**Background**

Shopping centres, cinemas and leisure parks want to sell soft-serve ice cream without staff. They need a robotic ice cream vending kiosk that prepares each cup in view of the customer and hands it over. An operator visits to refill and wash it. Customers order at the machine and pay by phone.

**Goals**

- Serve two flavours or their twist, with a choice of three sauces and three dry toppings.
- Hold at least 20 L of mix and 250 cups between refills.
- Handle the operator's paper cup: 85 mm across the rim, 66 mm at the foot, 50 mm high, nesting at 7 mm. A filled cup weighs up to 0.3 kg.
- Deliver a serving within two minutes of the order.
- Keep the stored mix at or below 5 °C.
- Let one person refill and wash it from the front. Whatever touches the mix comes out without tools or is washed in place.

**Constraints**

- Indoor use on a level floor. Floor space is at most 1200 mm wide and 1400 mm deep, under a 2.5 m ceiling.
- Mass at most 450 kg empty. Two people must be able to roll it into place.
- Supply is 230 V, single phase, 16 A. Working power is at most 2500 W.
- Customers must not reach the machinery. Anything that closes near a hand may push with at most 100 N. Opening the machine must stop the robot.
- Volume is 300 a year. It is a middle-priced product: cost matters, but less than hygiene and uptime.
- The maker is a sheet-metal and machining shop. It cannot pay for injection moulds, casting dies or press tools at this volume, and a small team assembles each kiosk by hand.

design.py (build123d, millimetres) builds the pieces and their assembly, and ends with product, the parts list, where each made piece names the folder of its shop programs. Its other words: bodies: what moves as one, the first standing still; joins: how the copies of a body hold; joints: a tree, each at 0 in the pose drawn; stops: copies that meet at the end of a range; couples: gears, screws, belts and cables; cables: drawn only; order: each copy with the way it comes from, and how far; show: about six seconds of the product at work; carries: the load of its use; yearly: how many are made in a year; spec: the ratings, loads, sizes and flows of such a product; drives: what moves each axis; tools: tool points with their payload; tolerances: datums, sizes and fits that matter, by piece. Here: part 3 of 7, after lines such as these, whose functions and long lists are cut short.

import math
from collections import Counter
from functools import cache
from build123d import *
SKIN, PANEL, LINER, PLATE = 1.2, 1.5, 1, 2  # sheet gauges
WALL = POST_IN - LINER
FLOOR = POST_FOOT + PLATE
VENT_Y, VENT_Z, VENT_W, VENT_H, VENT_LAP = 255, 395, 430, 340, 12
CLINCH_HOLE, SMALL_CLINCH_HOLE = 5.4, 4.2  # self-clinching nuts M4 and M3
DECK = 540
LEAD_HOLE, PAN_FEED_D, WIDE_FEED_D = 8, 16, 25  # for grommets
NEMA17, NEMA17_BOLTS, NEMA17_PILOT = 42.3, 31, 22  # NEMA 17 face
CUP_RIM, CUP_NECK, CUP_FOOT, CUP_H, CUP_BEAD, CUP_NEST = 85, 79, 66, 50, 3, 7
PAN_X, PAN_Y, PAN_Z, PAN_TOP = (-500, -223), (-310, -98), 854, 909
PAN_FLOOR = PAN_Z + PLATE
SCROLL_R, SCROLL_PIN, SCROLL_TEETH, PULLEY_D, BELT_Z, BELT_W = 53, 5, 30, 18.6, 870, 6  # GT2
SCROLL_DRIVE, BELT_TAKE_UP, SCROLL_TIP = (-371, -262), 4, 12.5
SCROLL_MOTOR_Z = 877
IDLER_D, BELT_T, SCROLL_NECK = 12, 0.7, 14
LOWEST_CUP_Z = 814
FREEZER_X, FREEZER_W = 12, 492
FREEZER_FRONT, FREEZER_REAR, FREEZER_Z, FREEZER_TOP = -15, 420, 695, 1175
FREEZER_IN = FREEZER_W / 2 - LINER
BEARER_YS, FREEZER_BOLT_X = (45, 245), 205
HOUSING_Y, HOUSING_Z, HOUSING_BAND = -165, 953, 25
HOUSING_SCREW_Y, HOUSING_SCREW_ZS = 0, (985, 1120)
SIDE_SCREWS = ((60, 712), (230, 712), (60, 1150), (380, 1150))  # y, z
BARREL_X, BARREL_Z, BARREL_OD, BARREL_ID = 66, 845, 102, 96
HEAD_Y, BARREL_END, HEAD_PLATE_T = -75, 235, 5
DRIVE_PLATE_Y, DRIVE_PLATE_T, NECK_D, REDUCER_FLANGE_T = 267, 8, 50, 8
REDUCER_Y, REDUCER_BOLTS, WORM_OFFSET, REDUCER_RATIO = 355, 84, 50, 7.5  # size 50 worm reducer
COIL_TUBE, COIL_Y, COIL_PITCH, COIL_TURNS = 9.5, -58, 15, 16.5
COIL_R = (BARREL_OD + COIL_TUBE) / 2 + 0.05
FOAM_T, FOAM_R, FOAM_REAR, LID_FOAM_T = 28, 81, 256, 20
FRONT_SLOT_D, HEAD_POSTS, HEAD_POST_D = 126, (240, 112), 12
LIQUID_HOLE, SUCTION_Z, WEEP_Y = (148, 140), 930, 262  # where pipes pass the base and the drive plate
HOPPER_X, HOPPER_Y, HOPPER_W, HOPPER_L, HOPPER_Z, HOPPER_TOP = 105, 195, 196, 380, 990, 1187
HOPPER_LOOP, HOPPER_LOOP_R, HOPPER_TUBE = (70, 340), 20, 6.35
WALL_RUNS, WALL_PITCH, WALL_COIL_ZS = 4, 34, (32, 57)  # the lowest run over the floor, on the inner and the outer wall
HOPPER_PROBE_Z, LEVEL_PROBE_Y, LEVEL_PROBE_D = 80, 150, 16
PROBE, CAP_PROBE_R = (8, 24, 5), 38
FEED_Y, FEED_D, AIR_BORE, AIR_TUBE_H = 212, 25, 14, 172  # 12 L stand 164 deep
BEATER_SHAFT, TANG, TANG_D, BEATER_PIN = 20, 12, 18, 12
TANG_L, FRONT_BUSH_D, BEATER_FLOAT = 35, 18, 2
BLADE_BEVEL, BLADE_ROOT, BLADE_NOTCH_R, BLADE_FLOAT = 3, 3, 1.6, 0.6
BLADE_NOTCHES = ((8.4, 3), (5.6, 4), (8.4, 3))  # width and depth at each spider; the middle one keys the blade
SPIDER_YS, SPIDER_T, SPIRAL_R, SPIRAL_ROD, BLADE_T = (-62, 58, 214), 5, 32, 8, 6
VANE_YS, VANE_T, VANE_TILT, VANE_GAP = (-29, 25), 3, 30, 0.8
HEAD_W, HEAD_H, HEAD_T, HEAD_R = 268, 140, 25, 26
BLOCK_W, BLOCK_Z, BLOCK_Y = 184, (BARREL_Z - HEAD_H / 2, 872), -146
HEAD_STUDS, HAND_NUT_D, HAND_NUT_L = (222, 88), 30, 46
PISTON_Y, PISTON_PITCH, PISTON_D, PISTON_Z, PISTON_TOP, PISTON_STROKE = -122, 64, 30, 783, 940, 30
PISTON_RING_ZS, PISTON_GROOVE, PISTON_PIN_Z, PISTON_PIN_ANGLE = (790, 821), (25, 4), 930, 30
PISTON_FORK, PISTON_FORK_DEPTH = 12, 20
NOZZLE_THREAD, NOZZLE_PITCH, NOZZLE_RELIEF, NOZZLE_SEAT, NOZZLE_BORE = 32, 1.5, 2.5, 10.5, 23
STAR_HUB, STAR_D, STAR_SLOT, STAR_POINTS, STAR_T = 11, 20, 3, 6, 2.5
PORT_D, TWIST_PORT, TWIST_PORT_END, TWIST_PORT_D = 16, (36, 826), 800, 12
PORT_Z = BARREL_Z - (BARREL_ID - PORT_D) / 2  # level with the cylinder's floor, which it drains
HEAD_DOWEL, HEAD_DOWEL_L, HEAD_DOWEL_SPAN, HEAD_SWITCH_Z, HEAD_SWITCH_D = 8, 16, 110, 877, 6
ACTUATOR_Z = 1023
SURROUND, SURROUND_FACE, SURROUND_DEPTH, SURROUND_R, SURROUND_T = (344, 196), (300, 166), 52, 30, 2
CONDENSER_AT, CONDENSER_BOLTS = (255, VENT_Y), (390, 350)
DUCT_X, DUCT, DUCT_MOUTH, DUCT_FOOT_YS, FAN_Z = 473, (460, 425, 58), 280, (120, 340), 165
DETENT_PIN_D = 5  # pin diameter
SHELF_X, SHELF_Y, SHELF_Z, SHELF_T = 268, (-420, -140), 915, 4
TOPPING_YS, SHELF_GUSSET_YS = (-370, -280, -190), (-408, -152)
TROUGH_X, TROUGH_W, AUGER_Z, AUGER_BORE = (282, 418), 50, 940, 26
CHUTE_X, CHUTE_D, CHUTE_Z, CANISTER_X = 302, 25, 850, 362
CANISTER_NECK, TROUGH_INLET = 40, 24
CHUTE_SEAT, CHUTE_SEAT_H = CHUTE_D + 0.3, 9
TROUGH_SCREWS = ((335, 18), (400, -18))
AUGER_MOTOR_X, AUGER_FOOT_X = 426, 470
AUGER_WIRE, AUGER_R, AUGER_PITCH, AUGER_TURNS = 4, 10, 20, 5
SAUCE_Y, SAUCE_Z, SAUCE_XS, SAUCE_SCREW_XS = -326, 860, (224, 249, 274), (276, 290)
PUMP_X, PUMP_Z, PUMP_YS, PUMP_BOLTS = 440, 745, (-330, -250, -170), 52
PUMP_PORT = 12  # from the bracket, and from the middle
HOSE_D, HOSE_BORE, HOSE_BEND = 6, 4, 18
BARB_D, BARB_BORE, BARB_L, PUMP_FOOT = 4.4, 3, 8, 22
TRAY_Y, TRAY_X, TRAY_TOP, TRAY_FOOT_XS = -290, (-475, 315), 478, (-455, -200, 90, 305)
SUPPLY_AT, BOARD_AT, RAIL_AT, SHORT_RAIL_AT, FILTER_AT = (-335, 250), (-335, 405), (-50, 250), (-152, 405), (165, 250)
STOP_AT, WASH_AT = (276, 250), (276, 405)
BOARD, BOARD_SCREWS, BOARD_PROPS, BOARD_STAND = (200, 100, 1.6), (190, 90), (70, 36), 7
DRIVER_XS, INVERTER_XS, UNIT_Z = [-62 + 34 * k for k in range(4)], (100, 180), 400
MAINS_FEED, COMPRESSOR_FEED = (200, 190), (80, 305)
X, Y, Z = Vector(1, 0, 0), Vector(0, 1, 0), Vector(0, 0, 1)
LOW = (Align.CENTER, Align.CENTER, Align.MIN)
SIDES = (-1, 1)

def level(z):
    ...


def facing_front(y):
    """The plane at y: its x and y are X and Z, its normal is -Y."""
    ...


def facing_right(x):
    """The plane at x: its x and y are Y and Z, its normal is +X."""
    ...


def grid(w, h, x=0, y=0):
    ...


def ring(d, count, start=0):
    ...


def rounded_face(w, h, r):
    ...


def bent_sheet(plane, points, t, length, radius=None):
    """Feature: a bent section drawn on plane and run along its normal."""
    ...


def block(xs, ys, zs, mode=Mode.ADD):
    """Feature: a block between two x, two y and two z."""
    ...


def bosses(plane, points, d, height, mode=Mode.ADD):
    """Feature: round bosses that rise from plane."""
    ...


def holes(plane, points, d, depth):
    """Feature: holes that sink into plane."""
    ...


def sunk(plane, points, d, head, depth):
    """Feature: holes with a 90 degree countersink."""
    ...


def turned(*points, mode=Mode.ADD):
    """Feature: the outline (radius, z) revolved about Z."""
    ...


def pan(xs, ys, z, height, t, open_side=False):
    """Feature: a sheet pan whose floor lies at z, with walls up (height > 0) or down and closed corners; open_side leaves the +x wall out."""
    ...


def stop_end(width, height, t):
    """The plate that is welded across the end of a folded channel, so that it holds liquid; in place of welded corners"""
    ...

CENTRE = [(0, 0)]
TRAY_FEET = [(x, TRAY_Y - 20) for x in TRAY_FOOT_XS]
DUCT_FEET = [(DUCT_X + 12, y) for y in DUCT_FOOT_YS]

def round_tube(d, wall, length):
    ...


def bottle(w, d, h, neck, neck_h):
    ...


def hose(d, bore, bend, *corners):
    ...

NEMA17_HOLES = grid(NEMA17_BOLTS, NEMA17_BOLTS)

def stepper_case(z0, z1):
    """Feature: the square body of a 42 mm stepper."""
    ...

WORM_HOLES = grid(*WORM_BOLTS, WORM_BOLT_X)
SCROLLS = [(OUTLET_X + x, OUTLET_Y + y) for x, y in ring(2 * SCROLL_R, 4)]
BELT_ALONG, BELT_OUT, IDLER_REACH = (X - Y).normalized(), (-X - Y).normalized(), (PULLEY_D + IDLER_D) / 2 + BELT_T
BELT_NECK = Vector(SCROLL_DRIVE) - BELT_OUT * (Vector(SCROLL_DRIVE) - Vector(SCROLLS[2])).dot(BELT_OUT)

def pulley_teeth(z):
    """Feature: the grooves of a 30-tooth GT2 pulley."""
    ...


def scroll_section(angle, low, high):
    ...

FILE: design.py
def make_scroll():
    """At rest its shelf carries the lowest cup's rim. In one turn its blade slips under the next rim, the shelf ends,
    the blade thickens to a wedge that pushes the lowest cup off the stack, and the stack drops back on to the shelf.
    Its steep cone leads a new stack past the belt's flange."""
    rim, top, core = LOWEST_CUP_Z + CUP_H - CUP_BEAD - PAN_FLOOR, PAN_TOP - PAN_FLOOR, PULLEY_D / 2
    belt, shelf, blade, ledge = BELT_Z - PAN_FLOOR - 0.3, rim - 3, rim + CUP_BEAD + 0.5, rim + CUP_NEST
    with BuildPart() as scroll:
        turned((0, -PLATE), (SCROLL_PIN / 2, -PLATE), (SCROLL_PIN / 2, 0), (core, 0), (core, belt + BELT_W + 0.6), (core + 0.8, belt + BELT_W + 0.6), (core + 0.8, belt + BELT_W + 1.6), (SCROLL_NECK / 2, top - 4), (5, top - 0.3), (SCROLL_PIN / 2, top - 0.3), (SCROLL_PIN / 2, top + 2.7), (0, top + 2.7))
        for start, end, low, high in ((70, 265, shelf, rim), (10, 70, blade, ledge), (-95, -70, shelf, ledge)):
            revolve(scroll_section(start, low, high), Axis.Z, end - start)
        loft([scroll_section(70 + 25 * k / 4, blade + k / 4, ledge - 1.3 * k / 4) for k in range(5)])
        loft([scroll_section(10 - 80 * k / 8, blade + (shelf - blade) * k / 8, ledge) for k in range(9)])
        pulley_teeth(belt)
    return scroll.part


def make_drive_pulley():
    with BuildPart() as pulley:
        turned((4.01, -9), (10.5, -9), (10.5, -0.3), (PULLEY_D / 2, -0.3), (PULLEY_D / 2, BELT_W + 0.3), (10.5, BELT_W + 0.3), (10.5, BELT_W + 0.8), (4.01, BELT_W + 0.8))
        pulley_teeth(-0.3)
        holes(facing_right(10.5), [(0, -5)], 4, 10.5)
    return pulley.part


def make_scroll_belt():
    with BuildSketch() as inside:
        Polygon(*SCROLLS, align=None)
        offset(amount=PULLEY_D / 2)
        SlotCenterPoint((BELT_NECK + Vector(SCROLL_DRIVE)) / 2, SCROLL_DRIVE, PULLEY_D)
        corners = [inside.vertices().sort_by_distance(BELT_NECK + (BELT_OUT + BELT_ALONG * s) * PULLEY_D / 2)[0] for s in SIDES]
        fillet(corners, IDLER_D / 2 + BELT_T)
    with BuildPart() as belt:
        with BuildSketch():
            add(inside.sketch)
            offset(amount=BELT_T)
            add(inside.sketch, mode=Mode.SUBTRACT)
        extrude(amount=BELT_W)
    return belt.part


def make_idler_post():
    low = BELT_Z - PAN_FLOOR - 1
    with BuildPart() as post:
        turned((0, 0), (4.5, 0), (4.5, low - 0.1), (2, low - 0.1), (2, low + BELT_W + 2.1), (3.5, low + BELT_W + 2.1), (3.5, low + BELT_W + 4), (0, low + BELT_W + 4))
        holes(level(9), CENTRE, 4, 9)
    return post.part


def make_idler():
    return round_tube(IDLER_D, IDLER_D / 2 - 2.05, BELT_W + 2)


def make_motor_spacer():
    return round_tube(8, 1.85, SCROLL_MOTOR_Z - PAN_FLOOR)


def cup_stack(count, foot=True):
    """Nested paper cups; without a foot it goes on from the stack under it."""
    first = CUP_H if foot else CUP_NEST
    outline = [(0, 0), (CUP_FOOT / 2 if foot else CUP_NECK / 2, 0)]
    for z in (first + k * CUP_NEST for k in range(count)):
        outline += [(CUP_NECK / 2, z - CUP_BEAD), (CUP_RIM / 2, z - CUP_BEAD), (CUP_RIM / 2, z), (CUP_NECK / 2, z)]
    with BuildPart() as stack:
        turned(*outline, (CUP_FOOT / 2, z - CUP_H + 6), (0, z - CUP_H + 6))
    return stack.part


# ---------------------------------------------------------------- freezer

BARRELS = [(s * BARREL_X, BARREL_Z) for s in SIDES]
STUD_POINTS = grid(*HEAD_STUDS, 0, BARREL_Z)
PISTON_XS = [k * PISTON_PITCH for k in (-1, 0, 1)]
FREEZER_FEET = [(s * FREEZER_BOLT_X, y) for s in SIDES for y in BEARER_YS]
REDUCER_HOLES = [p for x, z in BARRELS for p in grid(REDUCER_BOLTS, REDUCER_BOLTS, x, z)]
ACTUATOR_FEED = (0, 1144)
HEAD_POST_POINTS = grid(*HEAD_POSTS, 0, BARREL_Z)
HEAD_DOWELS = [(0, BARREL_Z + s * HEAD_DOWEL_SPAN / 2) for s in SIDES]
VALVES = [(-165, 222), (165, 222), (190, LIQUID_HOLE[1])]  # for each cylinder, and for both hoppers
FREEZER_EARTH = (-228, 262)
VALVE_FEET = [(x + s * 22, y) for x, y in VALVES for s in SIDES]


def make_freezer_front():
    x, y, top = FREEZER_IN, FREEZER_FRONT, FREEZER_TOP - PLATE
    with BuildPart() as front:
        bent_sheet(level(FREEZER_Z), [(-x, y + 26), (-x, y), (x, y), (x, y + 26)], PLATE, top - FREEZER_Z)
        with BuildSketch(facing_front(y)), Locations((0, BARREL_Z)):  # the coils pass without touching
            SlotCenterToCenter(2 * BARREL_X, FRONT_SLOT_D)
        extrude(amount=-PLATE, mode=Mode.SUBTRACT)
        holes(facing_front(y), [ACTUATOR_FEED], WIDE_FEED_D, PLATE)
        holes(facing_right(x), [(HOUSING_SCREW_Y, z) for z in HOUSING_SCREW_ZS], CLINCH_HOLE, 2 * x)
    return front.part


def make_freezer_base():
    x, y0, y1 = FREEZER_IN, FREEZER_FRONT + 27, DRIVE_PLATE_Y + DRIVE_PLATE_T
    with BuildPart() as base:
        bent_sheet(facing_front(y1), [(-x, 28), (-x, 0), (x, 0), (x, 28)], PLATE, y1 - y0)
        block((8 - x, x - 8), (FREEZER_FRONT + PLATE, y0), (0, PLATE))
        holes(level(PLATE), FREEZER_FEET, 6.6, PLATE)
        holes(level(PLATE), [*VALVE_FEET, FREEZER_EARTH], CLINCH_HOLE, PLATE)
        holes(level(PLATE), [LIQUID_HOLE], 18, PLATE)
        holes(level(PLATE), [(x, WEEP_Y) for x, _ in BARRELS], LEAD_HOLE, PLATE)
        holes(facing_right(x), [(y, z - FREEZER_Z) for y, z in SIDE_SCREWS[:2]], CLINCH_HOLE, 2 * x)
    return base.part


def make_freezer_top():
    x, y0 = FREEZER_IN, FREEZER_FRONT + 27
    with BuildPart() as top:
        bent_sheet(facing_front(FREEZER_REAR - 2 * PLATE), [(x, -35), (x, 0), (-x, 0), (-x, -35)], PLATE, FREEZER_REAR - 2 * PLATE - y0)
        bent_sheet(facing_right(2 * PLATE - x), [(FREEZER_REAR, -20), (FREEZER_REAR, 0), (y0, 0)], PLATE, 2 * x - 4 * PLATE)
        for s in SIDES:
            block((s * x, s * (x - PLATE)), (y0, FREEZER_REAR), (-35, -2.5 * PLATE))
        block((8 - x, x - 8), (FREEZER_FRONT, y0), (-PLATE, 0))
        with Locations(*[(s * HOPPER_X, HOPPER_Y) for s in SIDES]):
            Box(HOPPER_W + 0.2, HOPPER_L + 0.2, 2 * PLATE, mode=Mode.SUBTRACT)
        holes(facing_right(x), [(y, z - FREEZER_TOP) for y, z in SIDE_SCREWS[2:]], CLINCH_HOLE, 2 * x)
    return top.part


def make_freezer_side():
    with BuildPart() as side:
        block((FREEZER_FRONT + 27, FREEZER_REAR), (FREEZER_Z + 3, FREEZER_TOP - 3), (0, LINER))
        holes(level(LINER), SIDE_SCREWS, 4.5, LINER)
    return side.part


def make_drive_plate():
    with BuildPart() as plate:
        block((-170, 170), (FREEZER_Z + PLATE, SUCTION_Z + 25), (0, DRIVE_PLATE_T))
        holes(level(DRIVE_PLATE_T), BARRELS, NECK_D + 0.3, DRIVE_PLATE_T)
        holes(level(DRIVE_PLATE_T), REDUCER_HOLES, 8, DRIVE_PLATE_T)
        with BuildSketch(), Locations((0, SUCTION_Z)):
            SlotOverall(50, 22)
        extrude(amount=DRIVE_PLATE_T, mode=Mode.SUBTRACT)
    return plate.part


def make_head_plate():
    with BuildPart() as plate:
        with BuildSketch():
            with Locations((0, BARREL_Z)):
                RectangleRounded(HEAD_W, HEAD_H, HEAD_R)
        extrude(amount=HEAD_PLATE_T)
        holes(level(HEAD_PLATE_T), BARRELS, BARREL_OD + 0.3, HEAD_PLATE_T)
        holes(level(HEAD_PLATE_T), STUD_POINTS, 8, HEAD_PLATE_T)
        holes(level(HEAD_PLATE_T), HEAD_DOWELS, HEAD_DOWEL, HEAD_PLATE_T)
        holes(level(HEAD_PLATE_T), [(0, HEAD_SWITCH_Z)], HEAD_SWITCH_D + 0.2, HEAD_PLATE_T)
    return plate.part


def make_head_post():
    with BuildPart() as post:
        bosses(level(0), CENTRE, HEAD_POST_D, FREEZER_FRONT - HEAD_Y - HEAD_PLATE_T)
    return post.part


def make_head_switch():
    with BuildPart() as switch:
        bosses(level(0), CENTRE, HEAD_SWITCH_D, 25)
    return switch.part


# The cylinder, its cap and the beater's pieces lie along their own z, which is the kiosk's y; their own y points down.


def make_cylinder():
    with BuildPart() as barrel:
        with Locations((0, 0, HEAD_Y)):
            add(round_tube(BARREL_OD, (BARREL_OD - BARREL_ID) / 2, BARREL_END - HEAD_Y))
        holes(facing_front(-BARREL_OD / 2), [(0, FEED_Y)], FEED_D, 10)
    return barrel.part


SEAL_Y = BARREL_END - 3
BUSH_OD, BUSH_FLANGE, BUSH_L = 26, 3, 28
BUSH_RING_ZS, BUSH_GROOVE, BUSH_LEAD_IN = (10, 20), (22.8, 2.7), (0.7, 2)  # for O-rings 22 x 2
BELL_PRESS, BELL_GRIP = 0.5, 0.4
BUSH_Y, BELL_Y = SEAL_Y - BUSH_FLANGE, SPIDER_YS[2] + SPIDER_T / 2


def make_cylinder_cap():
    """What passes the seal runs out at the weep hole, before it reaches the reducer."""
    r, end = BARREL_ID / 2 - 0.05, DRIVE_PLATE_Y + DRIVE_PLATE_T + 3
    with BuildPart() as cap:
        turned((BUSH_OD / 2, SEAL_Y + BUSH_LEAD_IN[1]), (BUSH_OD / 2 + BUSH_LEAD_IN[0], SEAL_Y), (r, SEAL_Y), (r, BARREL_END), (BARREL_OD / 2, BARREL_END), (BARREL_OD / 2, BARREL_END + 5), (NECK_D / 2, BARREL_END + 5), (NECK_D / 2, end - 1), (NECK_D / 2 - 1, end), (BUSH_OD / 2, end))
        holes(facing_front(0), [(0, WEEP_Y)], 6, NECK_D / 2)
    return cap.part


def make_weep_nipple():
    with BuildPart() as nipple:
        with BuildSketch():
            RegularPolygon(4, 6, major_radius=False)
        extrude(amount=4)
        turned((0, -6), (3, -6), (3, 0), (BARB_D / 2, 0), (BARB_D / 2, 4 + BARB_L), (0, 4 + BARB_L))
        holes(level(4 + BARB_L), CENTRE, BARB_BORE, 10 + BARB_L)
    return nipple.part


def make_shaft_seal():
    """A bell that turns with the beater and comes out on it for washing. Its lip runs on the bush's flange; drawn as fitted, 4 shorter than free."""
    r, length = BEATER_SHAFT / 2 + 1, BUSH_Y - BELL_Y + BELL_PRESS
    with BuildPart() as seal:
        turned((r - BELL_GRIP, 0), (r + 5, 0), (r + 5, 4), (r + 7.5, length), (r + 5.5, length), (r + 3, 5), (r - BELL_GRIP, 5))
    return seal.part


def make_rear_bush():
    """Its flange is the seal's running face, and its bore still has play at -20 C. In the cold it shrinks from the cap, and two O-rings seal and hold it."""
    bore, r = BEATER_SHAFT / 2 + 0.15, BUSH_OD / 2 + 0.04
    floor, half = BUSH_GROOVE[0] / 2, BUSH_GROOVE[1] / 2
    grooves = [(radius, z + side) for z in BUSH_RING_ZS for radius, side in ((r, -half), (floor, -half), (floor, half), (r, half))]
    with BuildPart() as bush:
        turned((bore + 1, 0), (21, 0), (21, BUSH_FLANGE), (r, BUSH_FLANGE), *grooves, (r, BUSH_L - 1), (r - 0.5, BUSH_L), (bore, BUSH_L), (bore, 1))
    return bush.part


def spiral(r, pitch, turns, d, wall=0, ends=None):
    """A coil whose ends are cut square to the wire, or to the direction ends."""
    with BuildPart() as coil:
        with BuildLine() as path:
            Helix(pitch, pitch * turns, r)
        with BuildSketch(Plane(path.line @ 0, z_dir=ends or path.line % 0)):
            Circle(d / 2)
            if wall:
                Circle(d / 2 - wall, mode=Mode.SUBTRACT)
        sweep(path=path.line, is_frenet=True)
    return coil.part


def make_evaporator_coil():
    return spiral(COIL_R, COIL_PITCH, COIL_TURNS, COIL_TUBE, 0.8)


def make_hopper_coil():
    w, length = HOPPER_LOOP
    with BuildPart() as coil:
        with BuildLine() as path:
            FilletPolyline((-w, length / 2), (-w, -length / 2), (w, -length / 2), (w, length / 2), radius=HOPPER_LOOP_R)
        with BuildSketch(Plane((-w, length / 2, 0), z_dir=Y)):
            Circle(HOPPER_TUBE / 2)
            Circle(HOPPER_TUBE / 2 - 0.8, mode=Mode.SUBTRACT)
        sweep(path=path.line)
    return coil.part


def make_wall_coil():
    """Runs to and fro on a hopper's long wall, as high as the mix stands."""
    r, end = WALL_PITCH / 2, HOPPER_LOOP[1] / 2
    turns = [(-1) ** (k + 1) for k in range(WALL_RUNS)]
    with BuildPart() as coil:
        with BuildLine(Plane.YZ) as path:
            for k, way in enumerate(turns):
                z, stop = k * WALL_PITCH, way * (end - r * (k < WALL_RUNS - 1))
                Line((-way * (end - r * (k > 0)), z), (stop, z))
                if k < WALL_RUNS - 1:
                    ThreePointArc((stop, z), (way * end, z + r), (stop, z + WALL_PITCH))
        with BuildSketch(Plane((0, end, 0), z_dir=Y)):
            Circle(HOPPER_TUBE / 2)
            Circle(HOPPER_TUBE / 2 - 0.8, mode=Mode.SUBTRACT)
        sweep(path=path.wire())
    return coil.part


def make_freezer_foam():
    """Poured in a jig round cylinders, feed tubes, hoppers and their pipes, and into the surround. It fills the coils' gaps too"""
    wall, front, top = HOPPER_X + HOPPER_W / 2, FREEZER_FRONT + PLATE, FREEZER_TOP - PLATE
    (y0, y1), coil, floor = (HOPPER_Y + s * HOPPER_L / 2 for s in SIDES), 2 * COIL_R + COIL_TUBE + 0.2, HOPPER_Z - FOAM_T - 2
    with BuildPart() as foam:
        block((-wall - FOAM_T, wall + FOAM_T), (front, y1 + FOAM_T), (floor, top))
        block((-BARREL_X - FOAM_R, BARREL_X + FOAM_R), (front, FOAM_REAR), (BARREL_Z - FOAM_R, floor))
        with BuildSketch(facing_front(front)), Locations((0, BARREL_Z)):
            SlotCenterToCenter(2 * BARREL_X, FRONT_SLOT_D)
        extrude(amount=PLATE)
        loft([facing_front(FREEZER_FRONT) * Pos(0, BARREL_Z) * section for section in surround_sections(SURROUND_T + 0.2)])
        holes(facing_front(HEAD_Y), HEAD_POST_POINTS, HEAD_POST_D, FREEZER_FRONT - HEAD_Y)
        holes(facing_front(HEAD_Y), [(0, HEAD_SWITCH_Z)], HEAD_SWITCH_D, FOAM_REAR - HEAD_Y)
        for d, end in ((coil, FEED_Y - FEED_D / 2 - 2), (BARREL_OD, BARREL_END + 5), (NECK_D, FOAM_REAR)):
            holes(facing_front(HEAD_Y), BARRELS, d, end - HEAD_Y)
        holes(level(HOPPER_Z), [(x, FEED_Y) for x, _ in BARRELS], FEED_D, HOPPER_Z - BARREL_Z)
        holes(level(HOPPER_Z), [(s * HOPPER_X, HOPPER_Y + LEVEL_PROBE_Y) for s in SIDES], LEVEL_PROBE_D, HOPPER_Z - floor)
        block((-wall, wall), (y0, y1), (HOPPER_Z - HOPPER_TUBE, top), Mode.SUBTRACT)
        low = HOPPER_Z + WALL_COIL_ZS[1]
        block((-wall - HOPPER_TUBE, wall + HOPPER_TUBE), (y0 + 15, y1 - 15), (low - 4, low + (WALL_RUNS - 1) * WALL_PITCH + 4), Mode.SUBTRACT)
        holes(facing_front(front), [ACTUATOR_FEED], 20, y1 + FOAM_T - front)
        holes(facing_front(front), [ACTUATOR_FEED], WIDE_FEED_D + 4, 3)
        for s in SIDES:  # the probes
            with Locations((s * HOPPER_X, y1 + PROBE[2] / 2, HOPPER_Z + HOPPER_PROBE_Z), (s * BARREL_X, BARREL_END + 5 + PROBE[2] / 2, BARREL_Z + CAP_PROBE_R)):
                Box(PROBE[1], PROBE[2], PROBE[0], mode=Mode.SUBTRACT)
    return foam.part


def make_hopper():
    x, h = HOPPER_W / 2, HOPPER_TOP - HOPPER_Z
    with BuildPart() as hopper:
        bent_sheet(facing_front(HOPPER_L / 2 - LINER), [(-x, h), (-x, 0), (x, 0), (x, h)], LINER, HOPPER_L - 2 * LINER, 12)
        holes(level(LINER), [(BARREL_X - HOPPER_X, FEED_Y - HOPPER_Y)], FEED_D + 0.2, LINER)
        holes(level(LINER), [(0, LEVEL_PROBE_Y)], LEVEL_PROBE_D + 0.2, LINER)
    return hopper.part


def make_left_hopper():
    with BuildPart() as hopper:
        add(mirror(make_hopper(), Plane.YZ, mode=Mode.PRIVATE))
    return hopper.part


def make_hopper_end():
    with BuildPart() as end:
        with BuildSketch() as outline:
            Rectangle(HOPPER_W, HOPPER_TOP - HOPPER_Z, align=(Align.CENTER, Align.MIN))
            fillet(outline.vertices().group_by(Axis.Y)[0], 12 + LINER)
        extrude(amount=LINER)
    return end.part


LID_KNOB, LID_LINER = (0, 37 - HOPPER_L / 2), (HOPPER_W / 2 - 4, HOPPER_L / 2 - 4)
LID_LINER_H = LID_FOAM_T + LINER


def make_hopper_lid():
    x, y = HOPPER_W / 2 + 3, HOPPER_L / 2 + 3
    with BuildPart() as lid:
        pan((-x, x), (-y, y), LINER, -11, LINER)
        holes(level(LINER), [LID_KNOB], 4.5, LINER)
    return lid.part


def make_lid_liner():
    """Hangs in the hopper's mouth, and shuts the lid's foam in."""
    x, y = LID_LINER
    with BuildPart() as liner:
        bent_sheet(facing_front(y - LINER), [(-x, LID_LINER_H), (-x, 0), (x, 0), (x, LID_LINER_H)], LINER, 2 * (y - LINER))
    return liner.part


def make_lid_liner_end():
    return stop_end(2 * LID_LINER[0], LID_LINER_H, LINER)

def make_lid_foam():
    with BuildPart() as foam:
        Box(*[2 * (half - 2 * LINER) for half in LID_LINER], LID_FOAM_T, align=LOW)
        holes(level(LID_FOAM_T), [LID_KNOB], 16, LID_FOAM_T)
    return foam.part


def make_lid_knob():
    with BuildPart() as knob:
        turned((0, 0), (6, 0), (6, 5), (12, 7), (12, 11), (10, 12), (0, 12))
        holes(level(9), CENTRE, 4, 9)
    return knob.part


FEED_Z = BARREL_Z + BARREL_ID / 2


def make_feed_tube():
    return round_tube(FEED_D, 1.5, HOPPER_Z + LINER - FEED_Z)


def make_air_tube():
    """Meters mix through its side hole and draws air down its bore."""
    r = FEED_D / 2 - 1.5
    with BuildPart() as tube:
        turned((AIR_BORE / 2, -20), (r - 1, -20), (r - 0.2, -18), (r - 0.2, 0), (FEED_D / 2, 0), (FEED_D / 2, AIR_TUBE_H), (AIR_BORE / 2, AIR_TUBE_H))
        holes(facing_right(FEED_D / 2), [(0, 5)], 4, FEED_D / 2)
    return tube.part


TANG_Y, BEATER_END = REDUCER_Y - 46, REDUCER_Y - 2
BEATER_FRONT = HEAD_Y - 11


def make_beater_shaft():
    """The mix pushes its end on to the floor of the reducer's socket; all its shoulders stand clear."""
    r, front, rear, cone = BEATER_SHAFT / 2, HEAD_Y + 3 + BEATER_FLOAT, BUSH_Y - BEATER_FLOAT, TANG_Y - BEATER_FLOAT
    with BuildPart() as shaft:
        turned((0, BEATER_FRONT), (BEATER_PIN / 2 - 1, BEATER_FRONT), (BEATER_PIN / 2, BEATER_FRONT + 1), (BEATER_PIN / 2, front), (r + 1, front), (r + 1, rear - 2), (r, rear), (r, cone - 4), (TANG_D / 2, cone), (TANG_D / 2, BEATER_END - 1), (TANG_D / 2 - 1, BEATER_END), (0, BEATER_END))
        with BuildSketch(Plane.ZX.offset(-r)):
            with Locations(*[(BEATER_END, s * (TANG / 2 + 10)) for s in SIDES]):
                Rectangle(2 * TANG_L, 20)
        extrude(amount=2 * r, mode=Mode.SUBTRACT)
    return shaft.part


BLADE_R, BLADE_Y = BARREL_ID / 2 - 8.5, (SPIDER_YS[0] + SPIDER_YS[2]) / 2


def make_beater_spider():
    """Two arms carry the spirals, and two forks the blades, which float in them."""
    with BuildSketch() as arms:
        Rectangle(2 * SPIRAL_R, 14)
        Circle(SPIRAL_R - SPIRAL_ROD / 2, mode=Mode.INTERSECT)
    with BuildPart() as spider:
        with BuildSketch():
            Circle(17)
            add(arms.sketch)
            RectangleRounded(BLADE_T + 9, 2 * BLADE_R + 11, 2)
            with Locations(*[(0, s * (BLADE_R - BLADE_FLOAT + 5)) for s in SIDES]):
                Rectangle(BLADE_T + 0.3, 10, mode=Mode.SUBTRACT)
            Circle(BEATER_SHAFT / 2 + 1.1, mode=Mode.SUBTRACT)
        extrude(amount=SPIDER_T / 2, both=True)
    return spider.part


def make_beater_spiral():
    return spiral(SPIRAL_R, SPIDER_YS[2] - SPIDER_YS[1], 1, SPIRAL_ROD)


def make_beater_vane():
    """Half of an ellipse, which follows the bore when it is welded on aslant. Four make the two-start screw that presses the mix out."""
    tilt = math.radians(VANE_TILT)
    rim, hub, edge = BARREL_ID / 2 - VANE_GAP, BEATER_SHAFT / 2 + 1.1, VANE_T / 2 * math.sin(tilt)
    with BuildPart() as vane:
        with BuildSketch():
            Ellipse(rim, (rim - edge) / math.cos(tilt))
            Ellipse(hub, (hub + edge) / math.cos(tilt), mode=Mode.SUBTRACT)
            split(bisect_by=facing_right(BLADE_T / 2 + 0.5))
        extrude(amount=VANE_T / 2, both=True)
    return vane.part


def make_scraper_blade():
    """The square edge leads and scrapes, and the bevel trails as its relief. The middle notch is off centre, so it seats one way only."""
    h, length = BARREL_ID / 2 - 0.2 - BLADE_R, SPIDER_YS[2] - SPIDER_YS[0] + 18
    with BuildPart() as blade:
        with BuildSketch():
            Polygon((-BLADE_T / 2, -BLADE_ROOT), (BLADE_T / 2, -BLADE_ROOT), (BLADE_T / 2, h), (BLADE_BEVEL - BLADE_T / 2, h), (-BLADE_T / 2, h - BLADE_BEVEL), align=None)
        extrude(amount=length / 2, both=True)
        with BuildSketch(Plane.YZ):  # the spiders stand in these notches
            for y, (w, depth) in zip(SPIDER_YS, BLADE_NOTCHES):
                with Locations((-BLADE_ROOT, BLADE_Y - y)):
                    RectangleRounded(2 * depth, w, BLADE_NOTCH_R)
        extrude(amount=BLADE_T, both=True, mode=Mode.SUBTRACT)
    return blade.part


def beater_drive_part(which, hand):
    """0.55 kW motor under a worm reducer. The origin is on the output's axis, which lies along y; the motor hangs on the side of hand."""
    x, flange, motor = hand * WORM_OFFSET, DRIVE_PLATE_Y + DRIVE_PLATE_T - REDUCER_Y, -80
    with BuildPart() as part:
        if which == "reducer":
            block((-hand * 60, hand * 84), (-43, 43), (-60, 60))
            fillet(part.edges().filter_by(Axis.Y), 10)
            bosses(facing_front(-43), CENTRE, 74, -43 - flange)
            with BuildSketch(facing_front(flange)):
                RectangleRounded(REDUCER_BOLTS + 26, REDUCER_BOLTS + 26, 12)
            extrude(amount=-REDUCER_FLANGE_T)
            holes(facing_front(flange), grid(REDUCER_BOLTS, REDUCER_BOLTS), 9, REDUCER_FLANGE_T)
            holes(facing_front(flange), CENTRE, NECK_D + 0.1, 30)
            bosses(level(motor), [(x, 0)], 120, 10)
            bosses(level(motor), [(x, 0)], 60, 22)
            holes(facing_front(flange), CENTRE, 40.1, 43 - flange)
            holes(facing_front(-14), CENTRE, 82, 28)
            holes(level(50), [(x, 0)], 24.2, 50 - motor)
        elif which == "output":
            bosses(facing_front(46), CENTRE, 40, 92)
            bosses(facing_front(13.9), CENTRE, 75, 27.8)
            with BuildSketch(facing_front(-46)):  # the coupling's socket
                Circle(TANG_D / 2 + 0.05)
                Rectangle(TANG + 0.2, TANG_D + 1, mode=Mode.INTERSECT)
            extrude(amount=-44, mode=Mode.SUBTRACT)
            holes(facing_front(-46), CENTRE, TANG_D + 0.1, 13)
        elif which == "motor":
            bosses(level(motor - 12), [(x, 0)], 120, 12)
            with BuildSketch(level(motor - 12)):
                with Locations((x, 0)):
                    Circle(66)
                    with PolarLocations(70, 24):
                        Rectangle(15, 3)
            extrude(amount=-160)
            bosses(level(motor - 237), [(x, 0)], 152, 65)
            fillet(part.edges().sort_by(Axis.Z)[0], 18)
            block((x - 49, x + 49), (60, 124), (motor - 125, motor - 27))
            holes(level(motor), [(x, 0)], 24.2, 200)
            holes(level(motor - 40), [(x, 0)], 70.6, 100)
        else:
            bosses(level(motor - 199.9), [(x, 0)], 24, 199.9 - motor + 49.9)
            bosses(level(motor - 139.9), [(x, 0)], 70, 99.8)
    return part.part


def make_beater_rotor():
    with BuildPart() as rotor:
        with Locations((-WORM_OFFSET, 0, 0)):
            add(beater_drive_part("rotor", 1))
    return rotor.part


def make_surround():
    """Black shell round the cylinders' necks; z = 0 lies on the freezer's front."""
    with BuildPart() as shell:
        loft(surround_sections(0))
        fillet(shell.faces().sort_by(Axis.Z)[-1].edges(), SURROUND_T + 0.5)
        loft(surround_sections(SURROUND_T), mode=Mode.SUBTRACT)
        with BuildSketch(level(SURROUND_DEPTH)):
            RectangleRounded(HEAD_W + 2, HEAD_H + 2, HEAD_R + 1)
        extrude(amount=-3, mode=Mode.SUBTRACT)
    return shell.part


def surround_sections(wall, foot=0):
    sizes = {z: [a + (b - a) * z / SURROUND_DEPTH - 2 * wall for a, b in zip(SURROUND, SURROUND_FACE)] for z in (foot, SURROUND_DEPTH - wall)}
    return [level(z) * rounded_face(w, h, SURROUND_R - wall) for z, (w, h) in sizes.items()]


HEAD_SEAL_R, HEAD_SEAL_CORD = BARREL_ID / 2 + 6, 3.5
HEAD_GROOVE, HEAD_GROOVE_DEPTH = (HEAD_SEAL_R - 1.3, HEAD_SEAL_R + 3.5), 2.8  # the ring is stretched on
TWIST_END = Vector(0, PISTON_Y, TWIST_PORT_END)
TWIST_WAYS = [TWIST_END - Vector(s * TWIST_PORT[0], HEAD_Y, TWIST_PORT[1]) for s in SIDES]
PIN_WAY = (-X).rotate(Axis.Z, PISTON_PIN_ANGLE)  # the pins cross the forks aslant, and pull out in front of the next piston


def make_head():
    back = Plane((0, HEAD_Y, 0), x_dir=X, z_dir=Y)  # its y points down
    with BuildPart() as head:
        with BuildSketch(facing_front(HEAD_Y)):
            with Locations((0, BARREL_Z)):
                RectangleRounded(HEAD_W, HEAD_H, HEAD_R)
        extrude(amount=HEAD_T)
        with BuildSketch(facing_front(HEAD_Y)):
            with Locations((0, sum(BLOCK_Z) / 2)):
                RectangleRounded(BLOCK_W, BLOCK_Z[1] - BLOCK_Z[0], 3)
        extrude(amount=HEAD_Y - BLOCK_Y)
        sunk(level(BLOCK_Z[1]), [(x, PISTON_Y) for x in PISTON_XS], PISTON_D, PISTON_D + 2, BLOCK_Z[1] - BLOCK_Z[0])
        holes(facing_front(HEAD_Y - HEAD_T), STUD_POINTS, 9, HEAD_T)
        holes(back, [(x, -z) for x, z in BARRELS], FRONT_BUSH_D, 14)
        holes(back, [(x, -PORT_Z) for x in PISTON_XS[::2]], PORT_D, HEAD_Y - PISTON_Y)
        for way in TWIST_WAYS:  # both cylinders feed the middle bore for the twist
            holes(Plane(TWIST_END - way * 1.2, z_dir=-way), CENTRE, TWIST_PORT_D, way.length * 1.2)
        holes(level(BLOCK_Z[0] + NOZZLE_SEAT), [(x, PISTON_Y) for x in PISTON_XS], NOZZLE_THREAD, NOZZLE_SEAT)
        holes(back, [(x, -z) for x, z in HEAD_DOWELS], HEAD_DOWEL + 0.2, 13)
        holes(back, [(0, -HEAD_SWITCH_Z)], HEAD_SWITCH_D + 0.1, 3.5)
        with BuildSketch(back):
            with Locations(*[(x, -z) for x, z in BARRELS]):
                Circle(HEAD_GROOVE[1])
                Circle(HEAD_GROOVE[0], mode=Mode.SUBTRACT)
        extrude(amount=-HEAD_GROOVE_DEPTH, mode=Mode.SUBTRACT)
    return head.part


def make_front_bush():
    with BuildPart() as bush:
        turned((BEATER_PIN / 2 + 0.1, -13), (8.5, -13), (9.03, -12), (9.03, 0), (12, 0), (12, 2.8), (BEATER_PIN / 2 + 0.1, 2.8))
    return bush.part


def make_piston():
    """It shuts down on to the nozzle's star, and so wipes the spout empty. Its fork is open to the rear, and slides off the rod with the head.
    Its lower ring passes the port at each draw, so the port's edge is rounded by hand; drawn sharp"""
    r, top = PISTON_D / 2 - 0.1, PISTON_TOP - PISTON_Z
    floor, half = PISTON_GROOVE[0] / 2, PISTON_GROOVE[1] / 2
    grooves = [(radius, z - PISTON_Z + side) for z in PISTON_RING_ZS for radius, side in ((r, -half), (floor, -half), (floor, half), (r, half))]
    with BuildPart() as piston:
        turned((0, 0), (r - 1, 0), (r, 1), *grooves, (r, top - 1), (r - 1, top), (0, top))
        with BuildSketch(level(top)):
            SlotCenterPoint((0, r), (0, 0), PISTON_FORK)
        extrude(amount=-PISTON_FORK_DEPTH, mode=Mode.SUBTRACT)
        holes(Plane(PIN_WAY * r + Z * (PISTON_PIN_Z - PISTON_Z), z_dir=PIN_WAY), CENTRE, DETENT_PIN_D + 0.2, PISTON_D)
    return piston.part


def make_twist_piston():
    """Two grooves join its ring grooves, for the bars of the H-ring."""
    floor, half = PISTON_GROOVE[0] / 2, PISTON_GROOVE[1] / 2
    with BuildPart() as piston:
        add(make_piston())
        for s in SIDES:
            block((-half, half), (s * floor, s * PISTON_D / 2), [z - PISTON_Z for z in PISTON_RING_ZS], Mode.SUBTRACT)
    return piston.part


def make_twist_seal(bore, cord):
    """An H-ring: its bars run between the two twist ports and opposite them, and keep the flavours apart."""
    r, span = (bore + cord) / 2, PISTON_RING_ZS[1] - PISTON_RING_ZS[0]
    with BuildPart() as seal:
        with Locations((0, 0, 0), (0, 0, span)):
            Torus(r, cord / 2)
        bosses(Plane.XY, [(0, s * r) for s in SIDES], cord, span)
    return seal.part


def make_nozzle():
    """Screws out by hand. The swirl is shaped by a thin star, and touches nothing below it."""
    r, top, relief = NOZZLE_THREAD / 2, PISTON_Z - BLOCK_Z[0] - 0.5, NOZZLE_THREAD / 2 - NOZZLE_PITCH
    with BuildPart() as nozzle:
        turned((0, top - STAR_T), (NOZZLE_BORE / 2, top - STAR_T), (NOZZLE_BORE / 2, -12), (13.5, -12), (18, -4), (18, 0), (relief, 0), (relief, NOZZLE_RELIEF), (r, NOZZLE_RELIEF), (r, top - 1), (r - 1, top), (0, top))
        with BuildSketch(level(top)):
            Circle(STAR_HUB / 2)
            with PolarLocations(0, STAR_POINTS // 2, angular_range=180):
                SlotOverall(STAR_D, STAR_SLOT)
        extrude(amount=-STAR_T, mode=Mode.SUBTRACT)
    return nozzle.part


def make_hand_nut():
    r, top = HAND_NUT_D / 2, HAND_NUT_L
    with BuildPart() as nut:
        turned((0, 0), (9, 0), (9, top - 20), (r - 1, top - 15), (r, top - 14), (r, top - 1.5), (r - 1.5, top), (0, top))
        holes(level(20), CENTRE, 8, 20)
    return nut.part


def make_actuator_bracket():
    x, z = PISTON_PITCH + 40, ACTUATOR_Z - 3
    with BuildPart() as bracket:
        bent_sheet(facing_front(FREEZER_FRONT), [(-x, z + 70), (-x, z), (x, z), (x, z + 70)], 3, FREEZER_FRONT - PISTON_Y + 28)
        holes(level(ACTUATOR_Z), [(x, PISTON_Y) for x in PISTON_XS], NEMA17_PILOT + 0.3, 3)
        holes(level(ACTUATOR_Z), [p for x in PISTON_XS for p in grid(NEMA17_BOLTS, NEMA17_BOLTS, x, PISTON_Y)], 3.4, 3)
    return bracket.part


def make_actuator():
    """Captive linear stepper; its rod comes out downward."""
    with BuildPart() as case:
        stepper_case(0, 66)
        bosses(level(-45), CENTRE, NEMA17_PILOT, 45)
        holes(level(0), CENTRE, 10.1, 45)
        holes(level(45), CENTRE, 6.1, 45)
        block((-6.6, 6.6), (-6.6, 6.6), (-40, PISTON_STROKE - 32), Mode.SUBTRACT)
        holes(level(7), NEMA17_HOLES, 3, 7)
    return case.part


def make_actuator_rod():
    """Its eye is a slot, so that the piston finds its own bore."""
    tip = PISTON_TOP - PISTON_FORK_DEPTH + 1 - ACTUATOR_Z
    with BuildPart() as rod:
        bosses(level(tip), CENTRE, 10, -tip - 32)
        block((-6.5, 6.5), (-6.5, 6.5), (-40, -32))
        bosses(level(-32), CENTRE, 6, 46)
        with BuildSketch(Plane((0, 0, PISTON_PIN_Z - ACTUATOR_Z), x_dir=Z.cross(PIN_WAY), z_dir=PIN_WAY)):
            SlotOverall(6, 5.2)
        extrude(amount=5, both=True, mode=Mode.SUBTRACT)
    return rod.part


def make_housing():
    x, y = FREEZER_W / 2, FREEZER_FRONT + 26
    with BuildPart() as housing:
        bent_sheet(level(HOUSING_Z), [(-x, y), (-x, HOUSING_Y), (x, HOUSING_Y), (x, y)], LINER, FREEZER_TOP - LINER - 1 - HOUSING_Z)
        holes(facing_right(x), [(HOUSING_SCREW_Y, z) for z in HOUSING_SCREW_ZS], 4.5, 2 * x)
    return housing.part


def make_housing_cap():
    """Its own x is the kiosk's y."""
    x = FREEZER_W / 2 + LINER
    with BuildPart() as cap:
        pan((HOUSING_Y - LINER, FREEZER_FRONT - 0.5), (-x, x), 0, -HOUSING_BAND, LINER, open_side=True)
    return cap.part


def make_probe():
    with BuildPart() as probe:
        Box(*PROBE, align=LOW)
    return probe.part


def make_level_probe():
    """Its tip stands 20 over the hopper's floor, and falls dry while the cylinder is still full."""
    r = LEVEL_PROBE_D / 2
    with BuildPart() as probe:
        turned((0, -FOAM_T - 6), (r, -FOAM_T - 6), (r, LINER), (4, LINER), (3, 12), (2, 12), (2, 20), (0, 21))
    return probe.part


def make_condenser():
    """Its fan draws air over the compressor, and blows it out through the coil at +x."""
    w, d = CONDENSER_BOLTS[0] + 60, CONDENSER_BOLTS[1] + 30
    with BuildPart() as unit:
        bent_sheet(facing_right(-w / 2), [(-d / 2, 0), (32 - d / 2, 0), (32 - d / 2, 18), (d / 2 - 32, 18), (d / 2 - 32, 0), (d / 2, 0)], 2, w - 8)
        holes(level(2), grid(*CONDENSER_BOLTS), 8.5, 2)
        block((w / 2 - 88, w / 2 - 8), (-145, 145), (20, 310))
        with Locations((w / 2 - 8, 0, FAN_Z)), GridLocations(1, 8, 1, 35):
            Box(12, 5, 276, mode=Mode.SUBTRACT)
        bosses(facing_right(w / 2 - 115), [(0, FAN_Z)], 265, 27)
        bosses(facing_right(w / 2 - 115), [(0, FAN_Z)], 261, 44, Mode.SUBTRACT)
        with BuildSketch(facing_right(w / 2 - 118)), Locations((0, FAN_Z)):  # finger guard
            for r in range(132, 40, -10):
                Circle(r)
                Circle(r - 3, mode=Mode.SUBTRACT)
        extrude(amount=3)
        block((w / 2 - 118, w / 2 - 115), (-7, 7), (20, 297))
        bosses(facing_right(w / 2 - 160), [(0, FAN_Z)], 76, 45)
        bosses(facing_right(w / 2 - 115), [(0, FAN_Z)], 6, 28)
    return unit.part


def make_condenser_duct():
    """Leads the condenser's warm air out at the right vent; room air comes in at the left and the rear. Its own y is the kiosk's z."""
    w, h, depth = DUCT
    with BuildPart() as duct:
        pan((-w / 2, w / 2), (0, h), 0, depth, LINER)
        with BuildSketch(), Locations((0, FAN_Z)):
            RectangleRounded(DUCT_MOUTH, DUCT_MOUTH, 10)
        extrude(amount=LINER, mode=Mode.SUBTRACT)
        holes(facing_front(0), [(y - VENT_Y, x - DUCT_X) for x, y in DUCT_FEET], 5, LINER)
    return duct.part


def make_condenser_fan():
    with BuildPart() as fan:
        with PolarLocations(0, 5), Locations(Location((70, 0, 0), (28, 0, 0))):
            Box(105, 48, 1.5)
        Cylinder(24, 22)
        Hole(3.05)
    return fan.part


def make_compressor():
    with BuildPart() as pot:
        with BuildSketch(level(16)):
            SlotOverall(225, 175, rotation=90)
        extrude(amount=210)
        fillet(pot.faces().filter_by(Axis.Z).edges(), 32)
        block((-80, 80), (-105, 105), (13, 17))
        bosses(level(0), grid(140, 190), 20, 18)
        block((-115, -80), (-30, 30), (110, 166))
    return pot.part


def make_refrigerant_valve():
    with BuildPart() as valve:
        block((-30, 30), (-14, 14), (0, 2))
        block((-14, 14), (-14, 14), (0, 24))
        bosses(level(24), CENTRE, 34, 40)
        holes(level(2), [(s * 22, 0) for s in SIDES], 4.5, 2)
    return valve.part


# ---------------------------------------------------------------- toppings and sauces

TROUGH_HOLES = [(x, y + dy) for y in TOPPING_YS for x, dy in TROUGH_SCREWS]
AUGER_FEET = [(AUGER_FOOT_X, y + s * 16) for y in TOPPING_YS for s in SIDES]
SAUCE_FEET = [(x, SAUCE_Y + 16) for x in SAUCE_SCREW_XS]


def make_topping_shelf():
    t = SHELF_T
    with BuildPart() as shelf:
        block((SHELF_X, WALL), SHELF_Y, (-t, 0))
        holes(level(0), [(CHUTE_X, y) for y in TOPPING_YS], CHUTE_D + 1, t)
        holes(level(0), TROUGH_HOLES, 5.5, t)
        holes(level(0), AUGER_FEET + SAUCE_FEET, 4, t)
    return shelf.part


def make_trough():
    x0, x1 = TROUGH_X
    z, top = AUGER_Z - SHELF_Z, TROUGH_W
    with BuildPart() as trough:
        block(TROUGH_X, (-TROUGH_W / 2, TROUGH_W / 2), (0, top))
        holes(facing_right(x1), [(0, z)], AUGER_BORE, x1 - x0 - 6)
        holes(level(top), [(CANISTER_X, 0)], TROUGH_INLET, top - z)
        holes(level(top), [(CANISTER_X, 0)], CANISTER_NECK, 10)
        holes(level(z), [(CHUTE_X, 0)], CHUTE_D - 3, z)
        holes(level(CHUTE_SEAT_H), [(CHUTE_X, 0)], CHUTE_SEAT, CHUTE_SEAT_H)
        holes(facing_right(CHUTE_X), [(0, CHUTE_SEAT_H / 2)], 3, CHUTE_X - x0)
        holes(level(15), TROUGH_SCREWS, 5, 15)
    return trough.part


def make_chute():
    """It hangs on the tip of a set screw."""
    length = SHELF_Z + CHUTE_SEAT_H - CHUTE_Z
    with BuildPart() as chute:
        add(round_tube(CHUTE_D, 1.5, length))
        holes(facing_right(0), [(0, length - CHUTE_SEAT_H / 2)], 3.2, CHUTE_D)
    return chute.part


def make_canister():
    with BuildPart() as can:
        for wall, mode in ((0, Mode.ADD), (1.5, Mode.SUBTRACT)):
            top = rounded_face(120 - 2 * wall, 84 - 2 * wall, 12 - wall)
            loft([rounded_face(44 - 2 * wall, 44 - 2 * wall, 12 - wall), level(50) * top], mode=mode)
            extrude(level(50) * top, amount=130 - wall, mode=mode)
        with BuildSketch():
            RectangleRounded(43, 43, 12)
        extrude(amount=1.5)
        bosses(level(-10), CENTRE, CANISTER_NECK - 0.4, 10)
        holes(level(1.5), CENTRE, 30, 11.5)
    return can.part


def make_auger_bracket():
    z = AUGER_Z - SHELF_Z
    with BuildPart() as bracket:
        bent_sheet(facing_front(26), [(-PLATE, z + 42), (-PLATE, 0), (AUGER_FOOT_X - AUGER_MOTOR_X + 10, 0)], PLATE, 52)
        holes(facing_right(0), [(0, z)], 12, PLATE)
        holes(facing_right(0), [(y, z + x) for x, y in WORM_HOLES], 4.5, PLATE)
        holes(level(PLATE), [(AUGER_FOOT_X - AUGER_MOTOR_X, s * 16) for s in SIDES], 4.5, PLATE)
    return bracket.part


AUGER_HUB_Z = (6, 28, 40)  # from the motor's face: back, shoulder, nose


def make_auger_hub():
    r, nose = AUGER_BORE / 2 - 0.15, AUGER_R - AUGER_WIRE / 2 - 0.03
    back, shoulder, tip = AUGER_HUB_Z
    with BuildPart() as hub:
        turned((0, back), (r - 0.5, back), (r, back + 0.5), (r, shoulder - 1), (r - 1, shoulder), (nose, shoulder), (nose, tip - 1), (nose - 1, tip), (0, tip))
        holes(level(back + 12), CENTRE, 8.02, 12)
        holes(facing_right(r), [(0, back + 5)], 4, r)
    return hub.part


def make_auger():
    return spiral(AUGER_R, AUGER_PITCH, AUGER_TURNS, AUGER_WIRE, ends=Y)


def make_sauce_bracket():
    x0, x1, top = SAUCE_XS[0] - 16, SAUCE_SCREW_XS[1] + 7, SHELF_Z - SHELF_T
    with BuildPart() as bracket:
        block((x0, x1), (SAUCE_Y, SAUCE_Y + PLATE), (SAUCE_Z - 32, SAUCE_Z + 34))
        bent_sheet(facing_right(SHELF_X), [(SAUCE_Y + 24, top), (SAUCE_Y, top), (SAUCE_Y, SAUCE_Z)], PLATE, x1 - SHELF_X)
        holes(facing_front(SAUCE_Y), [(x, SAUCE_Z) for x in SAUCE_XS], 12.4, PLATE)
        holes(level(top), SAUCE_FEET, 4.5, PLATE)
    return bracket.part


def make_sauce_nozzle():
    """Drip-stop valve with a threaded nose; the hose comes from behind."""
    with BuildPart() as valve:
        bosses(facing_front(20), CENTRE, 20, 20)
        bosses(facing_front(0), CENTRE, 12, 10)
        bosses(level(-48), [(0, 10)], 8, 74)
        holes(level(2), [(0, 10)], 4, 50)
        bosses(facing_front(20 + BARB_L), CENTRE, BARB_D, BARB_L)
        holes(facing_front(10), CENTRE, BARB_BORE, 10 + BARB_L)
    return valve.part


def make_sauce_cap():
    with BuildPart() as cap:
        turned((6, 0), (11, 0), (11, 10), (8, 13), (0, 13), (0, 10), (6, 10))
    return cap.part


def make_pump_bracket():
    y0, y1 = PUMP_YS[0] - 45, PUMP_YS[-1] + 45
    with BuildPart() as bracket:
        bent_sheet(facing_front(y1), [(WALL, PUMP_Z + 42), (PUMP_X, PUMP_Z + 42), (PUMP_X, PUMP_Z - 36)], PLATE, y1 - y0)
        holes(facing_right(PUMP_X + PLATE), [(y, PUMP_Z) for y in PUMP_YS], 34, PLATE)
        holes(facing_right(PUMP_X + PLATE), [(y + s * PUMP_BOLTS / 2, PUMP_Z) for y in PUMP_YS for s in SIDES], CLINCH_HOLE, PLATE)
    return bracket.part


def make_sauce_pump():
    """Peristaltic pump; its head stands on z = 0, and its motor lies behind."""
    with BuildPart() as pump:
        with BuildSketch():
            SlotOverall(PUMP_BOLTS + 12, 16)
        extrude(amount=3)
        bosses(level(0), CENTRE, 42, 24)
        block((-21, 21), (-PUMP_FOOT, 0), (0, 24))
        bosses(facing_front(-PUMP_FOOT), [(s * PUMP_PORT, PUMP_PORT) for s in SIDES], BARB_D, BARB_L)
        bosses(level(-58), CENTRE, 32, 58)
        holes(level(3), [(s * PUMP_BOLTS / 2, 0) for s in SIDES], 4.5, 3)
        turned((0, -20), (2.05, -20), (2.05, 4), (18, 4), (18, 20), (0, 20), mode=Mode.SUBTRACT)
        holes(facing_front(-PUMP_FOOT - BARB_L), [(s * PUMP_PORT, PUMP_PORT) for s in SIDES], BARB_BORE, PUMP_FOOT)
    return pump.part


def make_pump_rotor():
    with BuildPart() as rotor:
        turned((0, -19.9), (2, -19.9), (2, 4.1), (14, 4.1), (14, 7), (0, 7))
        bosses(level(7), ring(20, 3), 11, 12.9)
    return rotor.part


HOSE_X, HOSE_Z = PUMP_X - PUMP_PORT, PUMP_Z - PUMP_FOOT


def make_suction_hose():
    return round_tube(HOSE_D, (HOSE_D - HOSE_BORE) / 2, HOSE_Z - DECK - 8)


def sauce_hose(k):
    """From the k-th pump, up beside the bracket, to its nozzle."""
    port, x, y, low = PUMP_YS[k] - PUMP_PORT, 382, -228 - 7 * k, 697
    nozzle = (SAUCE_XS[k], SAUCE_Y + PLATE + 20, SAUCE_Z)
    return hose(HOSE_D, HOSE_BORE, HOSE_BEND, (HOSE_X, port, HOSE_Z), (HOSE_X, port, low), (x, port, low), (x, port, 740), (x, y, 820), (x, y, SAUCE_Z), (nozzle[0], y, SAUCE_Z), nozzle)


def make_sauce_box():
    return bottle(130, 76, 140, 36, 10)




def ears(x, z, dx, dz):
    """The two screws of a unit at x, z."""
    return [(x + s * dx / 2, z + s * dz / 2) for s in SIDES]


SUPPLY_EARS, DRIVER_EARS, INVERTER_EARS, FILTER_EARS, STOP_EARS = (228, 0), (0, 112), (0, 132), (104, 0), (0, 82)
RAILS = {"Top-hat rail": (RAIL_AT, 226), "Short rail": (SHORT_RAIL_AT, 112)}  # where, and from screw to screw
UNIT_SCREWS = [
    *ears(*SUPPLY_AT, *SUPPLY_EARS),
    *[p for x in DRIVER_XS for p in ears(x, UNIT_Z, *DRIVER_EARS)],
    *[p for x in INVERTER_XS for p in ears(x, UNIT_Z, *INVERTER_EARS)],
    *ears(*FILTER_AT, *FILTER_EARS),
    *ears(*STOP_AT, *STOP_EARS),
    *ears(*WASH_AT, *STOP_EARS),
]
RAIL_SCREWS = [p for at, span in RAILS.values() for p in ears(*at, span, 0)]
BOARD_HOLES = grid(*BOARD_SCREWS) + grid(*BOARD_PROPS)
BOARD_POINTS = [(BOARD_AT[0] + x, BOARD_AT[1] + y) for x, y in BOARD_HOLES]


def make_electrical_tray():
    with BuildPart() as tray:
        bent_sheet(facing_right(TRAY_X[0]), [(TRAY_Y + 25, TRAY_TOP), (TRAY_Y, TRAY_TOP), (TRAY_Y, FLOOR + PLATE), (TRAY_Y - 32, FLOOR + PLATE)], PLATE, TRAY_X[1] - TRAY_X[0])
        holes(facing_front(TRAY_Y), UNIT_SCREWS + RAIL_SCREWS, CLINCH_HOLE, PLATE)
        holes(facing_front(TRAY_Y), BOARD_POINTS, SMALL_CLINCH_HOLE, PLATE)
        holes(facing_front(TRAY_Y), [MAINS_FEED, COMPRESSOR_FEED], WIDE_FEED_D, PLATE)
        holes(level(FLOOR + PLATE), TRAY_FEET, 4.5, PLATE)
    return tray.part
